**Hand-over after the visit to the steel erectors**

The customer's erectors walk and work on bare I-beams with nothing overhead to clip to. They need a beam anchor: a removable fall-arrest anchor that one worker puts on a beam flange, clips a lanyard to, and takes along to the next beam. They use it on the flange they walk on, or hung under a beam above them.

- **Volume:** 10,000 a year.
- **Beams:** rolled flanges 89 to 356 mm wide (3½ to 14 in) and up to 32 mm thick, painted or bare.
- **Movement:** it follows the worker along the beam, drawn by the lanyard alone, and must not chew the paint.
- **Sideways play on the flange:** 18 mm at most in total, at every width.
- **Fitting:** gloved hands, no tools. Opening it takes no more than 40 N of thumb force. Knocks, rope and boots must not open it.
- **Lanyard:** a self-locking snap hook, which needs a round eye at least 50 mm across. The eye must follow the pull to 80° either way across the beam.
- **Loads:** one user. A fall puts up to 8 kN on the anchor, straight away from the flange or across the beam. By the standard it must not break below 22.2 kN on a straight pull away from the flange, and every connecting eye is proof-loaded to 16 kN. After a fall the anchor is scrapped.
- **Carrying:** under 2 kg, and no more than 560 mm long in the tool bag, loose tags aside.
- **Environment:** outdoors all year, with rain, sun, grit and frost.
- **Marking:** the rating and inspection record stay with the anchor.
- **Cost:** 70 dollars at the factory door, packed.

We are a normal safety-hardware firm, with press shop, welding, assembly, machining, laser cutting and a sewing room. Regular suppliers do mouldings, plating, forgings, extrusions, springs, castings, heat treatment, printing and standard fasteners.

---

**What the brief comes down to**

Two load cases size the anchor. In the first, the lanyard pulls straight away from a 356 mm flange and bends whatever spans it. In the second, the lanyard goes over the beam's edge and pulls across it, so one side takes the whole 8 kN. The 22.2 kN rating allows permanent bending but no break.

**Decisions**

1. **Enclose the flange, don't squeeze it.** A screw clamp would hold well but would not follow the worker. So a round bar lies across the flange and two hooks reach round its edges with some play. Plastic pads slide on the paint.

2. **Both hooks move.** One fixed hook would save a lock. But the ring would then sit 19.5 mm from the fixed jaw's tip, with the jaw tips 300 mm apart on the widest flange. That hook would take 280.5/300, or 94%, of the pull instead of half. Two moving hooks, set alike, keep the ring near the middle, and they are the same assembly turned round. One set of tools for both sides helps the cost.

3. **An aluminium bar, 28 mm round.** On a 356 mm flange the jaws bear at their tips, 150 mm from the middle. At 8 kN the moment is 4,000 N × 150 mm = 600 N m. Over a section modulus of 2,155 mm³ that is 278 MPa, against 503 MPa yield for 7075-T6. The 22.2 kN rating sets the size. From jaw tip to strap centre the lever is 140 mm, so the bar then sees 11.1 kN × 140 mm = 1,554 N m. A 25.4 mm bar is fully plastic at yield at 1,374 N m, and even at its 572 MPa strength it carries only 1,562 N m, which leaves no margin. A 28 mm bar is fully plastic at yield only at 28³/6 × 503 = 1,840 N m. A solid steel bar of 900 MPa yield could be 22 mm thick, but would weigh 1.49 kg against 0.87 kg and take the anchor to about 2.4 kg. The bar is 500 mm long, which leaves room for the hook sleeves and stop bolts within the 560 mm.

4. **Notches on the side facing the beam.** A pull away from the flange stretches the bar's far side, so the notches sit in compression, sheltered from boots. Each half has eleven at 14.5 mm pitch, and the hooks lock with 97 to 387 mm between the backs of their throats. A nose needs 1.2 mm of extra travel to drop in, so the least play that can be set is at worst 14.5 + 1.2 = 15.7 mm. Pulled across the beam, a notched section takes at most 8,000 N × 54.8 mm = 438 N m, the lever being from the bar's axis to the throat's floor. Over about 1,510 mm³ that is 290 MPa.

5. **A pawl that the load closes.** A spring pin in cross-holes would also lock, but must be held out while the hook is pushed. A pawl clicks shut by pushing alone. Each notch has a square face outward and a 45° ramp inward. The pawl's pivot lies about 10 mm below the line of force, so an outward load turns the nose deeper. The tooth bears on about 51 mm²: 8,000/51 = 157 MPa. The notch floor holds the nose down with about 8,000 × 10/24 = 3,300 N, so the pivot takes about 8,700 N. Its sleeve, 7.85 mm outside and 5.3 mm inside, shears in two planes: 8,700/(2 × 26.3) = 165 MPa.

6. **Stop the bar from twisting.** A twist would cam the noses out. A 1.5 mm flat under the bar runs over a shoe in each hook's bore, which limits the twist to about 6°.

7. **Hooks as one hardened casting.** Each hook is a sleeve, two 4 mm cheeks, a thin web round the throat and a bridge. Welding plates to a tube would need a jig and several seams for 20,000 hooks a year, so the cost aim favours investment casting with the bore left as cast. On a narrow flange the hooks may stand a notch apart, with their jaw tips 19.5 and 34 mm from the ring. At 22.2 kN the nearer jaw then takes 34/53.5, or 14.1 kN, at its tip, 29 mm from the root. Over about 450 mm³ that is roughly 910 MPa, so the 42CrMo4 must be hardened to at least 1,000 MPa yield.

8. **Centre the ring without drilling the bar.** A 5 mm screw hole through the bar in the direction of pull would take 5 × 28³/12 = 9,100 of its 30,200 mm⁴, and lift 278 MPa to about 400. The bar would then be fully plastic at (28³/6 − 5 × 28²/4) × 503 = 1,347 N m, short of the 1,554 N m it sees at 22.2 kN. Instead, a steel collar is swaged onto a knurl. It lies in the slot of a U-shaped bracket, which can still swivel round the bar.

9. **Ring and bracket.** The ring's 8 mm lower bar lies in the bracket's slot, and the crossbar under it shuts it in. The bracket's four strap sections total 4 × 11.5 × 3 = 138 mm², so 22.2 kN gives 161 MPa. The strip is 304 stainless, and the order must say quarter-hard: annealed strip would start to yield at an estimated 5 kN across the beam. The ring is forged 23MnB4 with a 55 mm eye.

**How each piece is made**

- Crossbar: sawn from drawn bar, faced, knurled, milled, cross-drilled, anodised. The stock diameter is the sliding face.
- Hook and pawl: investment cast in 42CrMo4, drilled and reamed, hardened, zinc plated. Walls stay thin, apart from the hook's bridge, and the dies need draft or a clear parting.
- Pivot sleeve: 42CrMo4, turned and drilled in one chucking, hardened, plated.
- Pawl spring: coiled from 2 mm 301 stainless spring wire.
- Wear pad: moulded in UV-stabilised HDPE, with slides for the screw holes.
- D-ring: drop forged with its parting in the ring's plane, trimmed, pierced, oil quenched, tempered, plated, crack-tested and proof-loaded.
- Ring bracket: slotted and blanked in one stroke, bent to a narrow U, set to shape later.
- Collar: sawn from S355 tube, plated, swaged in place.
- Label: printed PVC, cut on a steel-rule die.
- Bought: M5 × 50 pad screws, M6 × 40 stop bolts, lock nuts, split ring, eyelet.

**Order of assembly**

1. Slip the narrow U through the ring's window, spread it over a mandrel and close its ears in.
2. Lay the collar in the slot, slide all three to the bar's middle and swage the collar through the slot.
3. Slide on the hooks, throats inward.
4. Put each spring in its pawl, both between the cheeks, and push the sleeve through.
5. Push on the pads; fit their screws and lock nuts.
6. Fit the stop bolts and nuts.
7. Set the eyelet in the label and wind the split ring through eyelet and bar.
8. Check that each pawl drops into every notch unaided.

**Check against the brief**

- Flange 89 to 356 mm: met; the hooks lock at 97 to 387 mm.
- Fitting with gloves and no tools: to be tested. Fully open, the jaw tips are 342 mm apart, so on wider flanges one hook goes on first, with the bar tilted.
- Flange 32 mm thick: met; the throat is 34 mm at its narrowest.
- Play of 18 mm: met as drawn; 15.7 mm, or about 17 mm with the play in bores and pivots. Whether casting and moulding tolerances and pad wear fit in the last 1 mm has to be worked out.
- Follows the lanyard, spares the paint: to be tested, both on top of a flange and hung under a beam.
- Thumb force of 40 N: met by the pawl alone on the lower two-thirds of the tab, with 24 to 32 N at its middle. Close to the pivot it takes more. With the second latch it is to be tested.
- Stays shut: met for steady loads. The cheeks guard the tabs from boots, but a rope can enter the 26 mm gap between them as a thumb does, so that is to be tested. Missed for a hard sideways snatch, which can kick a pawl over a tooth. There is no second latch. Each pawl needs one, freed by the thumb; whether a hook then still shuts by pushing alone has to be worked out. If the play was already above about 14 mm, one jumped notch can let a 29 mm jaw clear the flange's edge. The same can happen if the user leaves one hook a notch too wide, as 15.7 + 14.5 = 30.2 mm, and at any width with both. Jaws that prevent this would be 15.7 + 29 = 44.7 mm long and strike the narrowest beam's web, so the label tells the user to push both hooks in until neither takes another notch. A label doesn't stop a mistake, so this stays open: the anchor needs a device that shows or blocks a wide setting.
- Eye of 50 mm: met, 55 mm.
- Eye follows to 80°: missed on narrow flanges, to be tested with the snap hook in on wide ones. The bare ring tips 89°, but on narrow flanges the snap hook can be caught between the ring and a hook's sleeve. The bracket must hold the ring higher, by how much is to be worked out; that lengthens its lever in a pull across the beam.
- 8 kN, both ways: to be tested. The bar, teeth and pivots hold by the sums above, and so do the jaws on a straight pull. The hooks' back walls and jaws under a pull across the beam are not worked out and must be before release, the bracket depends on its temper and the collar on a push-off test.
- 22.2 kN: to be tested at full spread, and on a narrow flange with the hooks a notch apart. At full spread the bar sees 1,554 N m. That is above the 2,155 × 503 = 1,084 N m at which it starts to yield, but below the 1,840 N m at which it is fully plastic. It bends and keeps 18% in hand. Not shown if the hooks are set far from alike: with one innermost and the other outermost, the nearer jaw takes 164.5/184, or 19.8 kN, which is about 1,280 MPa. That is above the 1,000 MPa yield asked for, so the jaw bends, and whether it still holds is not worked out. Either the jaws get deeper, or something must keep the hooks within a notch of each other.
- 16 kN proof load: to be tested, on every ring.
- Under 2 kg: open. The model weighs 1.96 kg, which leaves only 0.04 kg for the latches, a taller bracket and whatever guards against a wide or lopsided setting, all still to be weighed.
- 560 mm: met, 500 mm.
- Outdoor use: to be tested. Steel is plated or stainless, the bar anodised.
- Marking: the label carries it; whether it stays on when snagged is to be tested.
- 70 dollars: not costed. Identical hooks, as-cast bores and a bar that slides on its stock diameter serve it.

The model below still has the low ring, no second latches and nothing against a wide or lopsided setting. I won't release it until all of these are put right, as each could cost a user a fall.

design.py (build123d, millimetres) builds the pieces and their assembly, and ends with product, the parts list, where each made piece names the folder of its shop programs. Its other words: bodies: what moves as one, the first standing still; joins: how the copies of a body hold; joints: a tree, each at 0 in the pose drawn; after: joints that move first; holds_by: the pair that keeps a setting, or hand, or load; loose: taken away before the rest moves; stops: copies that meet at the end of a range; springs: their two ends; order: each copy with the way it comes from, and how far; show: about six seconds of the product at work; set: formed after fitting; comes_out: pulls right out; slack: loose by nature, but captive; prop: only held or worked on; in_place: wound, tied or threaded where it sits; carries: the load of its use; yearly: how many are made in a year; spec: the ratings, loads, sizes and flows of such a product; turn: leaves its place by turning.

FILE: design.py
"""Sliding beam anchor: two ratcheting hooks on a notched crossbar, with a swivelling D-ring between them."""

from math import cos, radians, sin, sqrt, tan

from build123d import *


BEAM_H, BEAM_W, BEAM_L = 203, 203, 162
BEAM_FLANGE, BEAM_WEB, BEAM_ROOT, BEAM_TOE = 11, 7.2, 10, 1

# Crossbar, along y; its middle is left whole. On the widest flange the 8 kN of a fall bend it to 0.55 of yield.
# At 22.2 kN it takes a set there (1554 N m, against 1840 fully plastic at yield), and the tilting hooks prop it against the flange's edges
BAR_D, BAR_L, BAR_CHAMFER = 28, 500, 0.5
BAR_R = BAR_D / 2
NOTCH_PITCH, NOTCH_COUNT = 14.5, 11
NOTCH_FIRST = 85.5  # from the middle to the square face of the innermost notch: the hooks lock 97 to 387 apart, for flanges of 89 to 356
NOTCH_DEPTH, NOTCH_FLOOR, NOTCH_ROOT = 5.5, 7, 1
NOTCH_Z = NOTCH_DEPTH - BAR_R
FLAT_DEPTH = 1.5  # a flat under the bar, so that it can't turn its notches away from the pawls
FLAT_Z = FLAT_DEPTH - BAR_R
FLAT_END = 23  # it runs in from both ends to this far from the middle
STOP_Y, STOP_HOLE = BAR_L / 2 - 8, 6.2
TAG_HOLE, TAG_HOLE_IN = 5, 9  # for the split ring, at 45 degrees through the corner of the far end
TAG_AT = Vector(0, BAR_L / 2 - TAG_HOLE_IN / 2, TAG_HOLE_IN / 2 - BAR_R)

# Hook, pad and pawl share an origin on the bar's axis, over the back of the throat; +y is toward the beam, pairs are (y, z)
THROAT_TOP, THROAT_H, THROAT_R = -20.8, 34, 1  # takes rolled flanges to 32 thick
LINER, DRAFT = 2.5, 0.6  # the pad's wall in the throat
HOOK_W, CHEEK = 33.6, 4
BORE = 28.6  # as cast, slides on the bar
SHOE_PLAY, SHOE_FRONT, SHOE_LEAD = 0.3, 21, 60  # a flat shoe in the bore runs under the bar's flat, with a lead-in at each end
HOOK_GAP = HOOK_W - 2 * CHEEK
HOOK_BACK, HOOK_FRONT, HOOK_BOTTOM = -37, 29, -73.3
HOOK_TAPER_Z, HOOK_HEEL, HOOK_CHIN = -16.3, -18, 6
HEEL_R, RIM_R = 6, 0.8
SEAT_W = 6  # a rib under the bore backs the pad's liner
POCKET_R, CORE_R = 0.6, 1.5  # inside corners of the casting
WEB, WEB_R, FLOOR_FRONT = 2.5, 2, 25.5  # the wall round the throat
WEB_BACK = -LINER - WEB
FLOOR_UNDER = THROAT_TOP - THROAT_H - LINER - WEB
BRIDGE_BACK, BRIDGE_TOP = -16, -66.3
TAB_STOP, TAB_STOP_TOP = (-8, -61.3), -47.3  # the web thickens toward the bridge and stops the tab
BRIDGE_FOOT = -6  # the bridge's front, under the jaw
PIVOT, LOWER_SCREW = (-11.5, -20.3), (17, -64.3)
PIVOT_HOLE, SCREW_HOLE = 8, 5.5  # reamed for the sleeve, and clearance for M5

PAD_W, PAD_EDGE_R = 43, 2
PAD_ROOT_R = 0.7  # where liner and side plates meet
PAD_BACK, PAD_NOSE, PAD_BACK_R, PAD_FRONT_R = -21, 21.5, 19, 6

PAWL_W, PAWL_R = HOOK_GAP - 1, 1
KNEE, TAB_FOOT = (-21, -30.3), (-18, -58.8)
TAB, TAB_TIP = 2.5, 2  # its thickness at the knee and at the foot
NOSE_TOP = 3.5  # the nose reaches the notch's root and bears on the whole tooth
NOSE_PLAY = 1.2  # the nose swings outward on its way down
EAR, EAR_FOOT_Z, HUB_R = 5.8, -32.3, 6
PAWL_SWING = 12.6  # until the tab's foot meets the web; the nose then clears the teeth by 1

SLEEVE_D, SLEEVE_BORE, SLEEVE_CHAMFER = PIVOT_HOLE - 0.15, 5.3, 0.3  # the pawl's pivot, round the upper pad screw
WIRE, COIL_R, COIL_PITCH, COILS = 2, 5.3, 2.1, 4.5  # torsion spring, 24 to 32 N at the middle of the tab
SPRING_LEG, SPRING_LEAN, SPRING_PRELOAD = 20.5, 0.55, 36

# Ring bracket, centring collar and D-ring
STRAP, STRAP_W, STRAP_R, STRAP_EDGE_R = 3, 32, 14.3, 0.5
STRAP_LEAN, STRAP_EAR, STRAP_SLOT = 10, 16.1, 9
STRAP_EYE = 17.6  # up the ear to the centre of the slot's end
COLLAR_W, COLLAR_T = 8, 1.5  # swaged into a knurl on the bar; it lies in the bracket's slot and takes a pull along the bar
RING_Z = 19.8
RING_D, RING_EYE = 8, 55
RING_RIM, RING_T = 11, 9
RING_EYE_Z, RING_LEG_X = 50.5, 19.8
RING_NECK_R, RING_CORNER_R = 14, 6
RING_WEB, RING_WINDOW = 5, 17

# Label, split ring and eyelet
LABEL_W, LABEL_DROP, LABEL_T = 42, 92, 0.5
LABEL_TOP_R, LABEL_SLOPE, LABEL_CORNER_R = 12, 58, 0.5
LABEL_TURN, LABEL_HANG = 35, 15.8  # its eye, under the split ring's centre
SPLIT_RING_D, SPLIT_RING_WIRE, SPLIT_RING_T, SPLIT_RING_THICK, SPLIT_RING_STEP = 25, 2, 1.4, 2.84, 40
EYELET_HOLE, EYELET_RIM, EYELET_DOME, EYELET_SHEET, EYELET_ROLL = 12, 21.5, 2.3, 0.3, 1.6

# Screws: thread, length, head size, head height
PAD_SCREW, STOP_BOLT = (5, 50, 9.5, 3.7), (6, 40, 10, 4)  # ISO 7045 M5, ISO 4017 M6
# Lock nuts, ISO 7040: thread, across flats, hexagon height, whole height
PAD_NUT, STOP_NUT = (5, 8, 4.7, 6.2), (6, 10, 5.2, 7)

# The anchor on the beam, ring centred: each hook's throat from the bar's middle, with the pawls in the fifth notch
ANCHOR = Vector(26, 1, BEAM_H - THROAT_TOP)
REACH = NOTCH_FIRST + 4 * NOTCH_PITCH - NOSE_PLAY + HOOK_BACK

UP = (Align.CENTER, Align.CENTER, Align.MIN)
DOWN = (Align.CENTER, Align.CENTER, Align.MAX)


def corners(sketch, *points):
    return [sketch.vertices().sort_by_distance(p)[0] for p in points]


def throat(wall, front):
    """The throat from the side, grown by a wall; it opens by the draft."""
    flare = (front + wall) * tan(radians(DRAFT))
    top, bottom = THROAT_TOP + wall, THROAT_TOP - THROAT_H - wall
    with BuildSketch() as shape:
        Polygon((-wall, top), (-wall, bottom), (front, bottom - flare), (front, top + flare), align=None)
        fillet(shape.vertices().group_by(Axis.X)[0], THROAT_R + wall)
    return shape.sketch


def make_beam():
    with BuildPart() as beam:
        with BuildSketch(Plane.YZ) as section:
            with Locations((0, BEAM_H / 2)):
                Rectangle(BEAM_WEB, BEAM_H)
                with GridLocations(0, BEAM_H - BEAM_FLANGE, 1, 2):
                    Rectangle(BEAM_W, BEAM_FLANGE)
            fillet(section.vertices().filter_by(lambda v: abs(v.X) < BEAM_WEB), BEAM_ROOT)
            fillet(section.vertices().filter_by(lambda v: abs(v.X) > BEAM_W / 4), BEAM_TOE)
        extrude(amount=BEAM_L / 2, both=True)
    return beam.part


def make_crossbar():
    with BuildSketch() as notch:  # a square face outward, a 45 degree ramp inward
        Polygon((0, 0), (-NOTCH_FLOOR, 0), (-NOTCH_FLOOR - NOTCH_DEPTH, -NOTCH_DEPTH), (-NOTCH_FLOOR - NOTCH_DEPTH, -BAR_R), (0, -BAR_R), align=None)
        fillet(notch.vertices().group_by(Axis.Y)[-1], NOTCH_ROOT)
    with BuildPart() as bar:
        Cylinder(BAR_R, BAR_L, rotation=(90, 0, 0))
        chamfer(bar.edges().filter_by(GeomType.CIRCLE), BAR_CHAMFER)
        with BuildSketch(Plane.YZ):
            with Locations([(NOTCH_FIRST + k * NOTCH_PITCH, NOTCH_Z) for k in range(NOTCH_COUNT)]):
                add(notch.sketch)
            with Locations((FLAT_END, FLAT_Z)):
                RectangleRounded(BAR_L, BAR_R, NOTCH_ROOT, align=(Align.MIN, Align.MAX))
            mirror(about=Plane.YZ)
        extrude(amount=BAR_R, both=True, mode=Mode.SUBTRACT)
        with Locations(Plane.YZ), Locations((-STOP_Y, 0), (STOP_Y, 0)):
            Hole(STOP_HOLE / 2)
        with Locations(TAG_AT):
            Cylinder(TAG_HOLE / 2, BAR_D, rotation=(-45, 0, 0), mode=Mode.SUBTRACT)
    return bar.part


def make_hook(drilled=True):
    with BuildPart() as hook:
        with BuildSketch(Plane.XZ):
            Circle(HOOK_W / 2)
            Rectangle(HOOK_W, HOOK_W - HOOK_BOTTOM, align=(Align.CENTER, Align.MAX))
        extrude(amount=HOOK_FRONT - HOOK_BACK, both=True)
        with BuildSketch(Plane.YZ) as side:
            Polygon((HOOK_BACK, HOOK_W), (HOOK_BACK, HOOK_TAPER_Z), (HOOK_HEEL, HOOK_BOTTOM), (HOOK_FRONT, HOOK_BOTTOM), (HOOK_FRONT, HOOK_W), align=None)
            fillet(corners(side, (HOOK_BACK, HOOK_TAPER_Z), (HOOK_HEEL, HOOK_BOTTOM), (HOOK_FRONT, HOOK_BOTTOM)), HEEL_R)
            add(throat(LINER, HOOK_FRONT), mode=Mode.SUBTRACT)
            with Locations((HOOK_FRONT, THROAT_TOP + LINER)):  # the chin is bevelled to ride onto the flange
                RegularPolygon(HOOK_CHIN, 4, mode=Mode.SUBTRACT)
        extrude(amount=HOOK_W, both=True, mode=Mode.INTERSECT)
        fillet(hook.edges().filter_by(Axis.X, reverse=True).filter_by(lambda e: e.center().Z < -1 or e.bounding_box().size.Y < 1), RIM_R)
        with BuildPart(mode=Mode.SUBTRACT) as pockets:  # the pawl's pocket and the one under the jaw leave the web and the bridge
            back, front, below = 2 * HOOK_BACK, 2 * HOOK_FRONT, HOOK_BOTTOM - WEB
            with BuildSketch(Plane.YZ) as outline:
                Polygon((WEB_BACK, 0), (back, 0), (back, below), (BRIDGE_BACK, below), (BRIDGE_BACK, BRIDGE_TOP), TAB_STOP, (WEB_BACK, TAB_STOP_TOP), align=None)
                Polygon((0, FLOOR_UNDER), (BRIDGE_FOOT, below), (front, below), (front, THROAT_TOP), (FLOOR_FRONT, THROAT_TOP), (FLOOR_FRONT, FLOOR_UNDER), align=None)
                fillet(corners(outline, TAB_STOP, (WEB_BACK, TAB_STOP_TOP), (BRIDGE_BACK, BRIDGE_TOP), (0, FLOOR_UNDER)), WEB_R)
            extrude(amount=HOOK_GAP / 2, both=True)
            fillet(pockets.faces().filter_by(Axis.X).edges(), POCKET_R)
        with BuildSketch(Plane.XZ) as under:  # cored out on both sides of the rib under the bore
            Rectangle(HOOK_GAP, HOOK_W, align=(Align.CENTER, Align.MAX))
            Circle(HOOK_W / 2, mode=Mode.SUBTRACT)
            Rectangle(SEAT_W, 2 * HOOK_W, mode=Mode.SUBTRACT)
            fillet(under.vertices().group_by(Axis.Y)[-1], CORE_R)
            fillet(corners(under, (-SEAT_W / 2, -HOOK_W / 2), (SEAT_W / 2, -HOOK_W / 2)), POCKET_R)
        extrude(amount=-HOOK_FRONT, mode=Mode.SUBTRACT)
        with BuildPart(mode=Mode.SUBTRACT):  # the bore, less its shoe
            Cylinder(BORE / 2, -2 * HOOK_BACK, rotation=(90, 0, 0))
            with BuildSketch(Plane.YZ), Locations((WEB_BACK, -BORE / 2)):
                Trapezoid(SHOE_FRONT - WEB_BACK, BORE / 2 + FLAT_Z - SHOE_PLAY, SHOE_LEAD, align=Align.MIN)
            extrude(amount=BORE, both=True, mode=Mode.SUBTRACT)
        if drilled:
            with Locations(Plane.YZ * Pos(*PIVOT)):
                Hole(PIVOT_HOLE / 2)
            with Locations(Plane.YZ * Pos(*LOWER_SCREW)):
                Hole(SCREW_HOLE / 2)
    return hook.part


def hook_room(length):
    """The room between the pad's side plates, from above: tight on the hook at the front, and opening backward by the draft."""
    with BuildSketch() as room:
        with Locations((0, HOOK_FRONT)):
            Trapezoid(HOOK_W + 2 * length * tan(radians(DRAFT)), length, 90 - DRAFT, align=(Align.CENTER, Align.MAX))
    return room.sketch


def make_pad():
    with BuildPart() as pad:
        with BuildSketch(Plane.YZ) as side:
            Polygon((PAD_BACK, 0), (PAD_BACK, HOOK_BOTTOM), (HOOK_FRONT, HOOK_BOTTOM), (HOOK_FRONT, THROAT_TOP - THROAT_H + LINER),
                    (PAD_NOSE, THROAT_TOP - LINER), (PAD_NOSE, 0), align=None)
            fillet(side.vertices().group_by(Axis.X)[0], PAD_BACK_R)
            fillet(corners(side, (PAD_NOSE, 0), (HOOK_FRONT, HOOK_BOTTOM)), PAD_FRONT_R)
        extrude(amount=PAD_W / 2, both=True)
        fillet(pad.faces().filter_by(Axis.X).edges(), PAD_EDGE_R)
        with BuildPart(mode=Mode.SUBTRACT) as room:  # for the hook, all round the liner
            with BuildSketch():
                add(hook_room(HOOK_FRONT - PAD_BACK))
            extrude(amount=HOOK_BOTTOM)
            with BuildSketch(Plane.YZ):
                add(throat(LINER, FLOOR_FRONT))
            extrude(amount=PAD_W, both=True, mode=Mode.SUBTRACT)
            fillet([edge for face in room.faces() for wire in face.inner_wires() for edge in wire.edges()], PAD_ROOT_R)
        with BuildSketch(Plane.YZ):
            add(throat(0, HOOK_FRONT))
        extrude(amount=PAD_W, both=True, mode=Mode.SUBTRACT)
        with Locations(Plane.YZ), Locations(PIVOT, LOWER_SCREW):
            Hole(SCREW_HOLE / 2)
    return pad.part


def make_pawl(drilled=True):
    back = KNEE[0] + TAB
    crest = Vector(HOOK_BACK + NOSE_TOP, NOTCH_Z)
    crook = crest + Vector(1, -1) * (back - crest.X)  # the nose's back falls at 45 degrees, like the ramp
    with BuildPart() as pawl:
        with BuildSketch(Plane.YZ):  # two ears, with the spring between them
            with Locations(PIVOT):
                Circle(HUB_R)
            Polygon((crest.X + NOSE_TOP, PIVOT[1] + HUB_R), (back, EAR_FOOT_Z), PIVOT, align=None)
            make_hull()
        extrude(amount=PAWL_W / 2, both=True)
        Box(PAWL_W - 2 * EAR, -2 * HOOK_BACK, -HOOK_BOTTOM, align=DOWN, mode=Mode.SUBTRACT)
        with BuildSketch(Plane.YZ) as blade:  # nose and thumb tab
            Polygon(crest, (HOOK_BACK, NOTCH_Z), (HOOK_BACK, -BAR_R), KNEE, TAB_FOOT, (TAB_FOOT[0] + TAB_TIP, TAB_FOOT[1]), (back, KNEE[1]), crook, align=None)
            fillet(corners(blade, (HOOK_BACK, NOTCH_Z), KNEE, crook), PAWL_R)
        extrude(amount=PAWL_W / 2, both=True)
        if drilled:
            with Locations(Plane.YZ), Locations(PIVOT):
                Hole(PIVOT_HOLE / 2)
    return pawl.part


def make_sleeve():
    with BuildPart() as sleeve:
        Cylinder(SLEEVE_D / 2, HOOK_W)
        chamfer(sleeve.edges().filter_by(GeomType.CIRCLE), SLEEVE_CHAMFER)
        Hole(SLEEVE_BORE / 2)
    return sleeve.part


def spring_path():
    """Leg, coil about z, leg; both legs point to -y."""
    coil = Helix(COIL_PITCH, COILS * COIL_PITCH, COIL_R, center=(0, 0, -COILS * COIL_PITCH / 2))
    leg = Vector(0, -SPRING_LEG)
    return Wire([Line(coil @ 0 + leg, coil @ 0), coil, Line(coil @ 1, coil @ 1 + leg)])


def make_spring():
    path = spring_path()
    with BuildPart() as spring:
        with BuildSketch(Plane(path @ 0, z_dir=path % 0)):
            Circle(WIRE / 2)
        sweep(path=path)
    return spring.part


def make_bracket():
    with BuildPart() as bracket:
        with BuildSketch(Plane.YZ):  # an oval link: its two straps bend under the bar
            with Locations((0, -STRAP_R - STRAP / 2)), GridLocations((STRAP_W + STRAP_SLOT) / 2, 0, 2, 1):
                Rectangle((STRAP_W - STRAP_SLOT) / 2, STRAP)
        revolve(axis=-Axis.Y, revolution_arc=90 + STRAP_LEAN)
        with BuildSketch(Plane.YZ.rotated((0, -STRAP_LEAN, 0)).offset(STRAP_R)):  # and meet in an ear over the ring's lower bar
            SlotCenterToCenter(2 * STRAP_EAR, STRAP_W, rotation=90)
            SlotCenterToCenter(2 * STRAP_EYE, STRAP_SLOT, rotation=90, mode=Mode.SUBTRACT)
            Rectangle(STRAP_W, 2 * STRAP_W, align=(Align.CENTER, Align.MAX), mode=Mode.SUBTRACT)
        extrude(amount=STRAP)
        mirror(about=Plane.YZ)
        fillet(bracket.edges().filter_by(Axis.Y, reverse=True).filter_by(lambda e: e.length > 2 * STRAP), STRAP_EDGE_R)
    return bracket.part


def make_collar():
    """As swaged."""
    with BuildPart() as collar:
        Cylinder(BAR_R + COLLAR_T, COLLAR_W)
        Hole(BAR_R)
    return collar.part


def make_ring():
    mean = (RING_EYE + RING_RIM) / 2
    neck_x = RING_LEG_X + RING_NECK_R
    neck_z = RING_EYE_Z - sqrt((mean + RING_NECK_R) ** 2 - neck_x**2)
    eye = Vector(0, 0, RING_EYE_Z)
    meet = eye + (Vector(neck_x, 0, neck_z) - eye).normalized() * mean
    lower = Plane.XZ * FilletPolyline((0, 0), (RING_LEG_X, 0), (RING_LEG_X, neck_z), radius=RING_CORNER_R)
    neck = TangentArc((RING_LEG_X, 0, neck_z), meet, tangent=(0, 0, 1))
    bow = TangentArc(meet, (0, 0, RING_EYE_Z + mean), tangent=neck % 1)
    start, end = (Plane(neck @ t, x_dir=(0, 1, 0), z_dir=neck % t) for t in (0, 1))
    with BuildPart() as ring:
        with BuildSketch(Plane.YZ):  # round lower bar and leg
            Circle(RING_D / 2)
        sweep(path=lower)
        with BuildSketch(start):  # the neck widens to the oval rim
            Circle(RING_D / 2)
        with BuildSketch(end):
            Ellipse(RING_T / 2, RING_RIM / 2)
        sweep(path=neck, multisection=True)
        with BuildSketch(end):
            Ellipse(RING_T / 2, RING_RIM / 2)
        sweep(path=bow)
        mirror(about=Plane.YZ)
        with BuildPart() as web:  # closes the eye over the bracket's ears
            with BuildSketch(Plane.XZ):
                with Locations((0, RING_WINDOW)):
                    Rectangle(2 * RING_LEG_X + RING_WEB, RING_EYE_Z - RING_WINDOW, align=(Align.CENTER, Align.MIN))
                with Locations((0, RING_EYE_Z)):
                    Circle(RING_EYE / 2 + 0.5, mode=Mode.SUBTRACT)
            extrude(amount=RING_WEB / 2, both=True)
            fillet(web.edges().filter_by(lambda e: e.length > RING_LEG_X), RING_WEB / 2 - 0.3)
    return ring.part


def label_outline():
    """Corners about the eye, each with its radius."""
    apex = LABEL_TOP_R / cos(radians(LABEL_SLOPE))
    side = [(LABEL_W / 2, -LABEL_DROP), (LABEL_W / 2, apex - LABEL_W / 2 * tan(radians(LABEL_SLOPE)))]
    return [*[(x, y, LABEL_CORNER_R) for x, y in side], (0, apex, LABEL_TOP_R), *[(-x, y, LABEL_CORNER_R) for x, y in side[::-1]]]


def make_label():
    with BuildPart() as label:
        with BuildSketch() as tag:
            Polygon([(x, y) for x, y, _ in label_outline()], align=None)
            for x, y, radius in label_outline():
                fillet(corners(tag, (x, y)), radius)
            Circle(EYELET_HOLE / 2 + EYELET_SHEET, mode=Mode.SUBTRACT)
        extrude(amount=LABEL_T)
    return label.part


def make_eyelet():
    """As set: a domed flange in front of the label, the tube rolled over behind it."""
    wide = (EYELET_RIM - EYELET_HOLE) / 4
    with BuildPart() as eyelet:
        with BuildSketch(Plane.XZ):
            with Locations((EYELET_HOLE / 2 + wide, LABEL_T)):
                Ellipse(wide, EYELET_DOME)
                Rectangle(2 * wide, EYELET_DOME, align=(Align.CENTER, Align.MAX), mode=Mode.SUBTRACT)
            with Locations((EYELET_HOLE / 2, 0)):
                Rectangle(EYELET_SHEET, LABEL_T, align=Align.MIN)
                Polygon((0, 0), (EYELET_SHEET, -2 * EYELET_SHEET), (EYELET_ROLL, -2 * EYELET_SHEET), (EYELET_ROLL + EYELET_SHEET, 0), align=None)
        revolve(axis=Axis.Z)
    return eyelet.part


def make_split_ring():
    mean = (SPLIT_RING_D - SPLIT_RING_WIRE) / 2
    with BuildPart() as ring:
        for turn, start in ((0, SPLIT_RING_STEP / 2 + 2), (1, SPLIT_RING_STEP / 2)):
            with BuildSketch(Plane.XZ.rotated((0, 0, start))):
                with Locations((mean, SPLIT_RING_T / 2 + turn * (SPLIT_RING_THICK - SPLIT_RING_T))):
                    RectangleRounded(SPLIT_RING_WIRE, SPLIT_RING_T, 0.3 * SPLIT_RING_T)
            revolve(axis=Axis.Z, revolution_arc=358 - SPLIT_RING_STEP)
        for k in range(7):  # the wire steps from the lower turn up to the upper one
            rise = (k / 6) ** 2 * (3 - k / 3)
            with BuildSketch(Plane.XZ.rotated((0, 0, (k / 6 - 0.5) * SPLIT_RING_STEP))):
                with Locations((mean, SPLIT_RING_T / 2 + rise * (SPLIT_RING_THICK - SPLIT_RING_T))):
                    RectangleRounded(SPLIT_RING_WIRE, SPLIT_RING_T, 0.3 * SPLIT_RING_T)
        loft()
    return ring.part

def hexagon(across, high):
    """A hexagon on z = 0 with its corners turned off at both faces."""
    with BuildPart() as body:
        Cylinder(0.58 * across, high, align=UP)
        chamfer(body.edges().filter_by(GeomType.CIRCLE), 0.09 * across)
        with BuildSketch():
            RegularPolygon(across / 2, 6, major_radius=False)
        extrude(amount=high, mode=Mode.INTERSECT)
    return body.part


def make_pan_screw(d, length, head, high):
    with BuildPart() as screw:
        Cylinder(head / 2, high, align=UP)
        fillet(screw.edges().sort_by(Axis.Z)[-1], 0.8 * high)
        with BuildSketch(Plane.XY.offset(high)):  # cross recess
            Rectangle(d, d / 5)
            Rectangle(d / 5, d)
        extrude(amount=-0.7 * high, mode=Mode.SUBTRACT)
        Cylinder(d / 2, length, align=DOWN)
    return screw.part


def make_hex_bolt(d, length, across, high):
    with BuildPart() as bolt:
        add(hexagon(across, high))
        Cylinder(d / 2, length, align=DOWN)
    return bolt.part


def make_lock_nut(d, across, high, whole):
    with BuildPart() as nut:
        add(hexagon(across, high))
        Cylinder(0.47 * across, whole, align=UP)
        fillet(nut.edges().sort_by(Axis.Z)[-1], 0.1 * across)
        Hole(d / 2)
    return nut.part


# Places
AT_BAR = Pos(ANCHOR)

AT_HOOKS = [AT_BAR * Pos(Y=-REACH), AT_BAR * Pos(Y=REACH) * Rot(Z=180)]
ON_PIVOT = Pos(0, *PIVOT) * Rot(X=SPRING_LEAN) * Plane.YZ.location
SPLIT_AT = ANCHOR + TAG_AT + Vector(0, 1, -1).normalized() * (SPLIT_RING_D / 2 - SPLIT_RING_WIRE)
AT_LABEL = Pos(SPLIT_AT) * Pos(Z=-LABEL_HANG) * Rot(Z=LABEL_TURN) * Rot(X=90) * Pos(Z=-EYELET_DOME / 2)

if __name__ == "__main__":
    hook, pad, pawl, sleeve, spring = make_hook(), make_pad(), make_pawl(), make_sleeve(), make_spring()
    pad_screw, pad_nut = make_pan_screw(*PAD_SCREW), make_lock_nut(*PAD_NUT)
    stop_bolt, stop_nut = make_hex_bolt(*STOP_BOLT), make_lock_nut(*STOP_NUT)
    pad_holes = [at * Pos(0, *hole) for at in AT_HOOKS for hole in (PIVOT, LOWER_SCREW)]
    stop_holes = [AT_BAR * Pos(Y=y) for y in (-STOP_Y, STOP_Y)]
    assembly = Compound(children=[
        Pos() * make_beam(),  # Beam-1
        AT_BAR * make_crossbar(),  # Crossbar-1
        *[at * hook for at in AT_HOOKS],  # Hook
        *[at * pad for at in AT_HOOKS],  # Wear pad
        *[at * pawl for at in AT_HOOKS],  # Pawl
        *[at * ON_PIVOT * sleeve for at in AT_HOOKS],  # Pivot sleeve
        *[at * ON_PIVOT * spring for at in AT_HOOKS],  # Pawl spring
        *[at * Rot(Y=90) * Pos(Z=PAD_W / 2) * pad_screw for at in pad_holes],  # Pad screw
        *[at * Rot(Y=-90) * Pos(Z=PAD_W / 2) * pad_nut for at in pad_holes],  # Pad nut
        *[at * Rot(Y=90) * Pos(Z=BAR_R) * stop_bolt for at in stop_holes],  # Stop bolt
        *[at * Rot(Y=-90) * Pos(Z=BAR_R) * stop_nut for at in stop_holes],  # Stop nut
        AT_BAR * make_bracket(),  # Ring bracket-1
        AT_BAR * Pos(Z=RING_Z) * make_ring(),  # D-ring-1
        AT_BAR * Rot(X=90) * make_collar(),  # Centring collar-1
        Pos(SPLIT_AT) * Plane.YZ.offset(-SPLIT_RING_THICK / 2).location * make_split_ring(),  # Split ring-1
        AT_LABEL * make_label(),  # Label-1
        AT_LABEL * make_eyelet(),  # Eyelet-1
    ])

YELLOW_ZINC = "#d0a04c zinc"  # yellow passivated
TIPS = [spring_path() @ t for t in (0, 1)]
SIDES = [("near", 1, 1), ("far", 2, -1)]  # name, copy, the way to the beam
SHUT = REACH - HOOK_FRONT - STRAP_W / 2  # travel to the bracket
OPEN = STOP_Y - STOP_BOLT[2] / 2 + HOOK_BACK - REACH  # travel to the stop bolt
OFF_BEAM = BEAM_L / 2 - ANCHOR.X + 60
RING_TIP = 88.9  # until the ring lies on a hook
RING_AT = ANCHOR + Vector(0, 0, RING_Z)


def place(at, point):
    return list((at * Pos(point)).position)


def hook_steps(n, way):
    return [
        {"put": [f"Hook-{n}"], "from": [0, -way, 0], "travel": 200},
        {"group": f"pawl {n}", "steps": [{"put": [f"Pawl-{n}"]}, {"put": [f"Pawl spring-{n}"], "from": [0, way, 0], "travel": 25}]},
        {"put": [f"@pawl {n}"], "path": [[0, 0, -5.5], [0, -45 * way, 0]]},
        {"put": [f"Pivot sleeve-{n}"], "from": [way, 0, 0], "travel": 40},
        {"put": [f"Wear pad-{n}"], "path": [[0, 51 * way, 0], [0, 0, -80]]},
        {"put": [f"Pad screw-{2 * n - 1}", f"Pad screw-{2 * n}"], "from": [way, 0, 0], "travel": 60},
        {"put": [f"Pad nut-{2 * n - 1}", f"Pad nut-{2 * n}"], "from": [-way, 0, 0], "travel": 15},
    ]


product = {
    "name": "Sliding beam anchor",
    "yearly": 10000,
    "pieces": {
        "Beam": {"bought": "W8x31 steel beam, display offcut", "prop": True, "material": "mild steel S235", "finish": "#7d2c36 paint"},
        "Crossbar": {"folder": "crossbar", "material": "aluminium 7075-T6", "finish": "aluminium"},
        "Hook": {"folder": "hook", "material": "alloy steel 42CrMo4", "finish": YELLOW_ZINC},
        "Wear pad": {"folder": "wear_pad", "material": "HDPE", "finish": "#143848 plastic"},
        "Pawl": {"folder": "pawl", "material": "alloy steel 42CrMo4", "finish": YELLOW_ZINC},
        "Pivot sleeve": {"folder": "pivot_sleeve", "material": "alloy steel 42CrMo4", "finish": "zinc steel"},
        "Pawl spring": {"folder": "pawl_spring", "material": "stainless spring steel 301", "finish": "stainless steel"},
        "Ring bracket": {"folder": "ring_bracket", "material": "stainless steel 304", "finish": "stainless steel", "set": True},
        "Centring collar": {"folder": "centring_collar", "material": "structural steel S355", "finish": "zinc steel", "set": True},
        "D-ring": {"folder": "d_ring", "material": "bolt steel 23MnB4", "finish": "#aaa648 zinc"},  # a carbon-boron steel, which hardens through in oil
        "Label": {"folder": "label", "material": "PVC", "finish": "#f59a2c plastic"},
        "Pad screw": {"bought": "ISO7045 M5x50", "finish": "zinc steel"},
        "Pad nut": {"bought": "ISO7040 M5", "finish": "zinc steel"},
        "Stop bolt": {"bought": "ISO4017 M6x40", "finish": YELLOW_ZINC},
        "Stop nut": {"bought": "ISO7040 M6", "finish": "zinc steel"},
        "Split ring": {"bought": "split key ring 25, inside 21, wire 2 x 1.4, 6.5 kg", "material": "spring steel, nickel plated", "finish": "nickel", "grams": 2.8},
        "Eyelet": {"bought": "eyelet 12 mm, rim 21.5, brass", "material": "brass", "finish": "brass", "grams": 1.5, "set": True},
    },
    "bodies": {
        "beam": ["Beam-1"],
        "bar": ["Crossbar-1", "Centring collar-1", "Stop bolt-1", "Stop bolt-2", "Stop nut-1", "Stop nut-2", "Split ring-1"],
        **{f"{side} hook": [f"{piece}-{n}" for piece in ("Hook", "Wear pad", "Pivot sleeve", "Pawl spring")]
           + [f"{piece}-{k}" for piece in ("Pad screw", "Pad nut") for k in (2 * n - 1, 2 * n)] for side, n, _ in SIDES},
        **{f"{side} pawl": [f"Pawl-{n}"] for side, n, _ in SIDES},
        "bracket": ["Ring bracket-1"],
        "ring": ["D-ring-1"],
        "label": ["Label-1", "Eyelet-1"],
    },
    "joins": [
        ["Split ring-1", "Crossbar-1", "linked"],
        ["Eyelet-1", "Label-1", "crimp"],
        ["Centring collar-1", "Crossbar-1", "crimp"],
    ],
    "joints": [
        # The anchor lies on the flange with 10 of side play and lifts 23 onto its jaws; it comes off by spreading the hooks, never over a beam's end
        {"name": "glide", "type": "slide", "on": "beam", "moves": "bar", "at": list(ANCHOR), "axis": [1, 0, 0], "range": [-85, OFF_BEAM], "comes_out": True, "loose": True},
        # A hook opens on the beam too, and ratchets shut without its tab; only the whole range needs the beam away
        *[{"name": f"{side} width", "type": "slide", "on": "bar", "moves": f"{side} hook", "at": place(AT_HOOKS[n - 1], (0, 0, 0)), "axis": [0, -way, 0],
           "range": [-SHUT, OPEN], "after": {"glide": OFF_BEAM, f"{side} tab": PAWL_SWING}, "holds_by": [f"Pawl-{n}", "Crossbar-1"]} for side, n, way in SIDES],
        *[{"name": f"{side} tab", "type": "hinge", "on": f"{side} hook", "moves": f"{side} pawl", "at": place(AT_HOOKS[n - 1], (0, *PIVOT)), "axis": [way, 0, 0],
           "range": [0, PAWL_SWING]} for side, n, way in SIDES],
        {"name": "swivel", "type": "hinge", "on": "bar", "moves": "bracket", "at": list(ANCHOR), "axis": [0, 1, 0], "slack": True},
        {"name": "tip", "type": "hinge", "on": "bracket", "moves": "ring", "at": list(RING_AT), "axis": [1, 0, 0], "range": [-RING_TIP, RING_TIP], "slack": True, "holds_by": "load"},
        {"name": "swing", "type": "hinge", "on": "bar", "moves": "label", "at": list(SPLIT_AT - Vector(0, 0, (SPLIT_RING_D - SPLIT_RING_WIRE) / 2)), "axis": [0, 1, 0], "slack": True},
    ],
    "stops": [stop for side, n, way in SIDES for stop in (
        {"joint": "tip", "at": way * RING_TIP, "between": ["D-ring-1", f"Hook-{n}"]},
        {"joint": f"{side} width", "at": -SHUT, "between": [f"Hook-{n}", "Ring bracket-1"]},
        {"joint": f"{side} width", "at": OPEN, "between": [f"Hook-{n}", f"Stop bolt-{n}"]},
        {"joint": f"{side} tab", "at": 0, "between": [f"Pawl-{n}", "Crossbar-1"]},
        {"joint": f"{side} tab", "at": PAWL_SWING, "between": [f"Pawl-{n}", f"Hook-{n}"]})],
    "springs": [{"copy": f"Pawl spring-{n}", "from": [f"{side} hook", place(AT_HOOKS[n - 1] * ON_PIVOT, TIPS[0])],
                 "to": [f"{side} pawl", place(AT_HOOKS[n - 1] * ON_PIVOT, TIPS[1])]} for side, n, _ in SIDES],
    "order": [
        {"put": ["Beam-1"]},
        {"group": "anchor", "steps": [
            {"put": ["Crossbar-1"]},
            {"group": "swivel", "steps": [
                {"put": ["D-ring-1"]},
                {"put": ["Ring bracket-1"], "turn": {"at": list(RING_AT), "axis": [1, 0, 0], "angle": 90}, "from": [0, -1, 0], "travel": 45},
                {"put": ["Centring collar-1"], "from": [0, 0, -1], "travel": 35}]},
            {"put": ["@swivel"], "from": [0, 1, 0], "travel": 280},  # the collar is then swaged, by rolls that reach through the slot
            *hook_steps(1, 1),
            *hook_steps(2, -1),
            {"put": ["Stop bolt-1", "Stop bolt-2"], "from": [1, 0, 0], "travel": 45},
            {"put": ["Stop nut-1", "Stop nut-2"], "from": [-1, 0, 0], "travel": 15},
            {"group": "tag", "steps": [{"put": ["Label-1"]}, {"put": ["Eyelet-1"], "from": [sin(radians(LABEL_TURN)), -cos(radians(LABEL_TURN)), 0], "travel": 10}]},
            {"put": ["@tag"], "from": [0, 1, 0], "travel": 30},
            {"put": ["Split ring-1"], "in_place": "threaded"}]},
        {"put": ["@anchor"], "from": [1, 0, 0], "travel": OFF_BEAM},
    ],
    "show": [
        {"move": {"near tab": PAWL_SWING, "far tab": PAWL_SWING}, "seconds": 0.4},
        {"move": {"near width": 6 * NOTCH_PITCH, "far width": 6 * NOTCH_PITCH}, "seconds": 1.2},
        {"move": {"near width": 0, "far width": 0}, "seconds": 1.2},
        {"move": {"near tab": 0, "far tab": 0}, "seconds": 0.3},
        {"move": {"tip": 60}, "seconds": 0.6},
        {"move": {"tip": 0, "swivel": -45}, "seconds": 0.6},
        {"move": {"glide": -75, "swing": -8}, "seconds": 0.9},
        {"move": {"glide": 0, "swivel": 0, "swing": 0}, "seconds": 1},
    ],
    # The greatest arrest force, for a moment: away from the flange, and along the bar, where the ring lies over and pulls on the bracket's ears
    "carries": [{"on": ["D-ring-1"], "newtons": 8000, "way": [0, 0, 1]}, {"on": ["Ring bracket-1"], "newtons": 8000, "way": [0, 1, 0]}],
    "spec": {"grams": 1960, "loads": [{"on": "D-ring-1", "newtons": 22200, "way": [0, 0, 1]}]},  # breaking strength, away from the flange; the bar bends and the pads crush
}
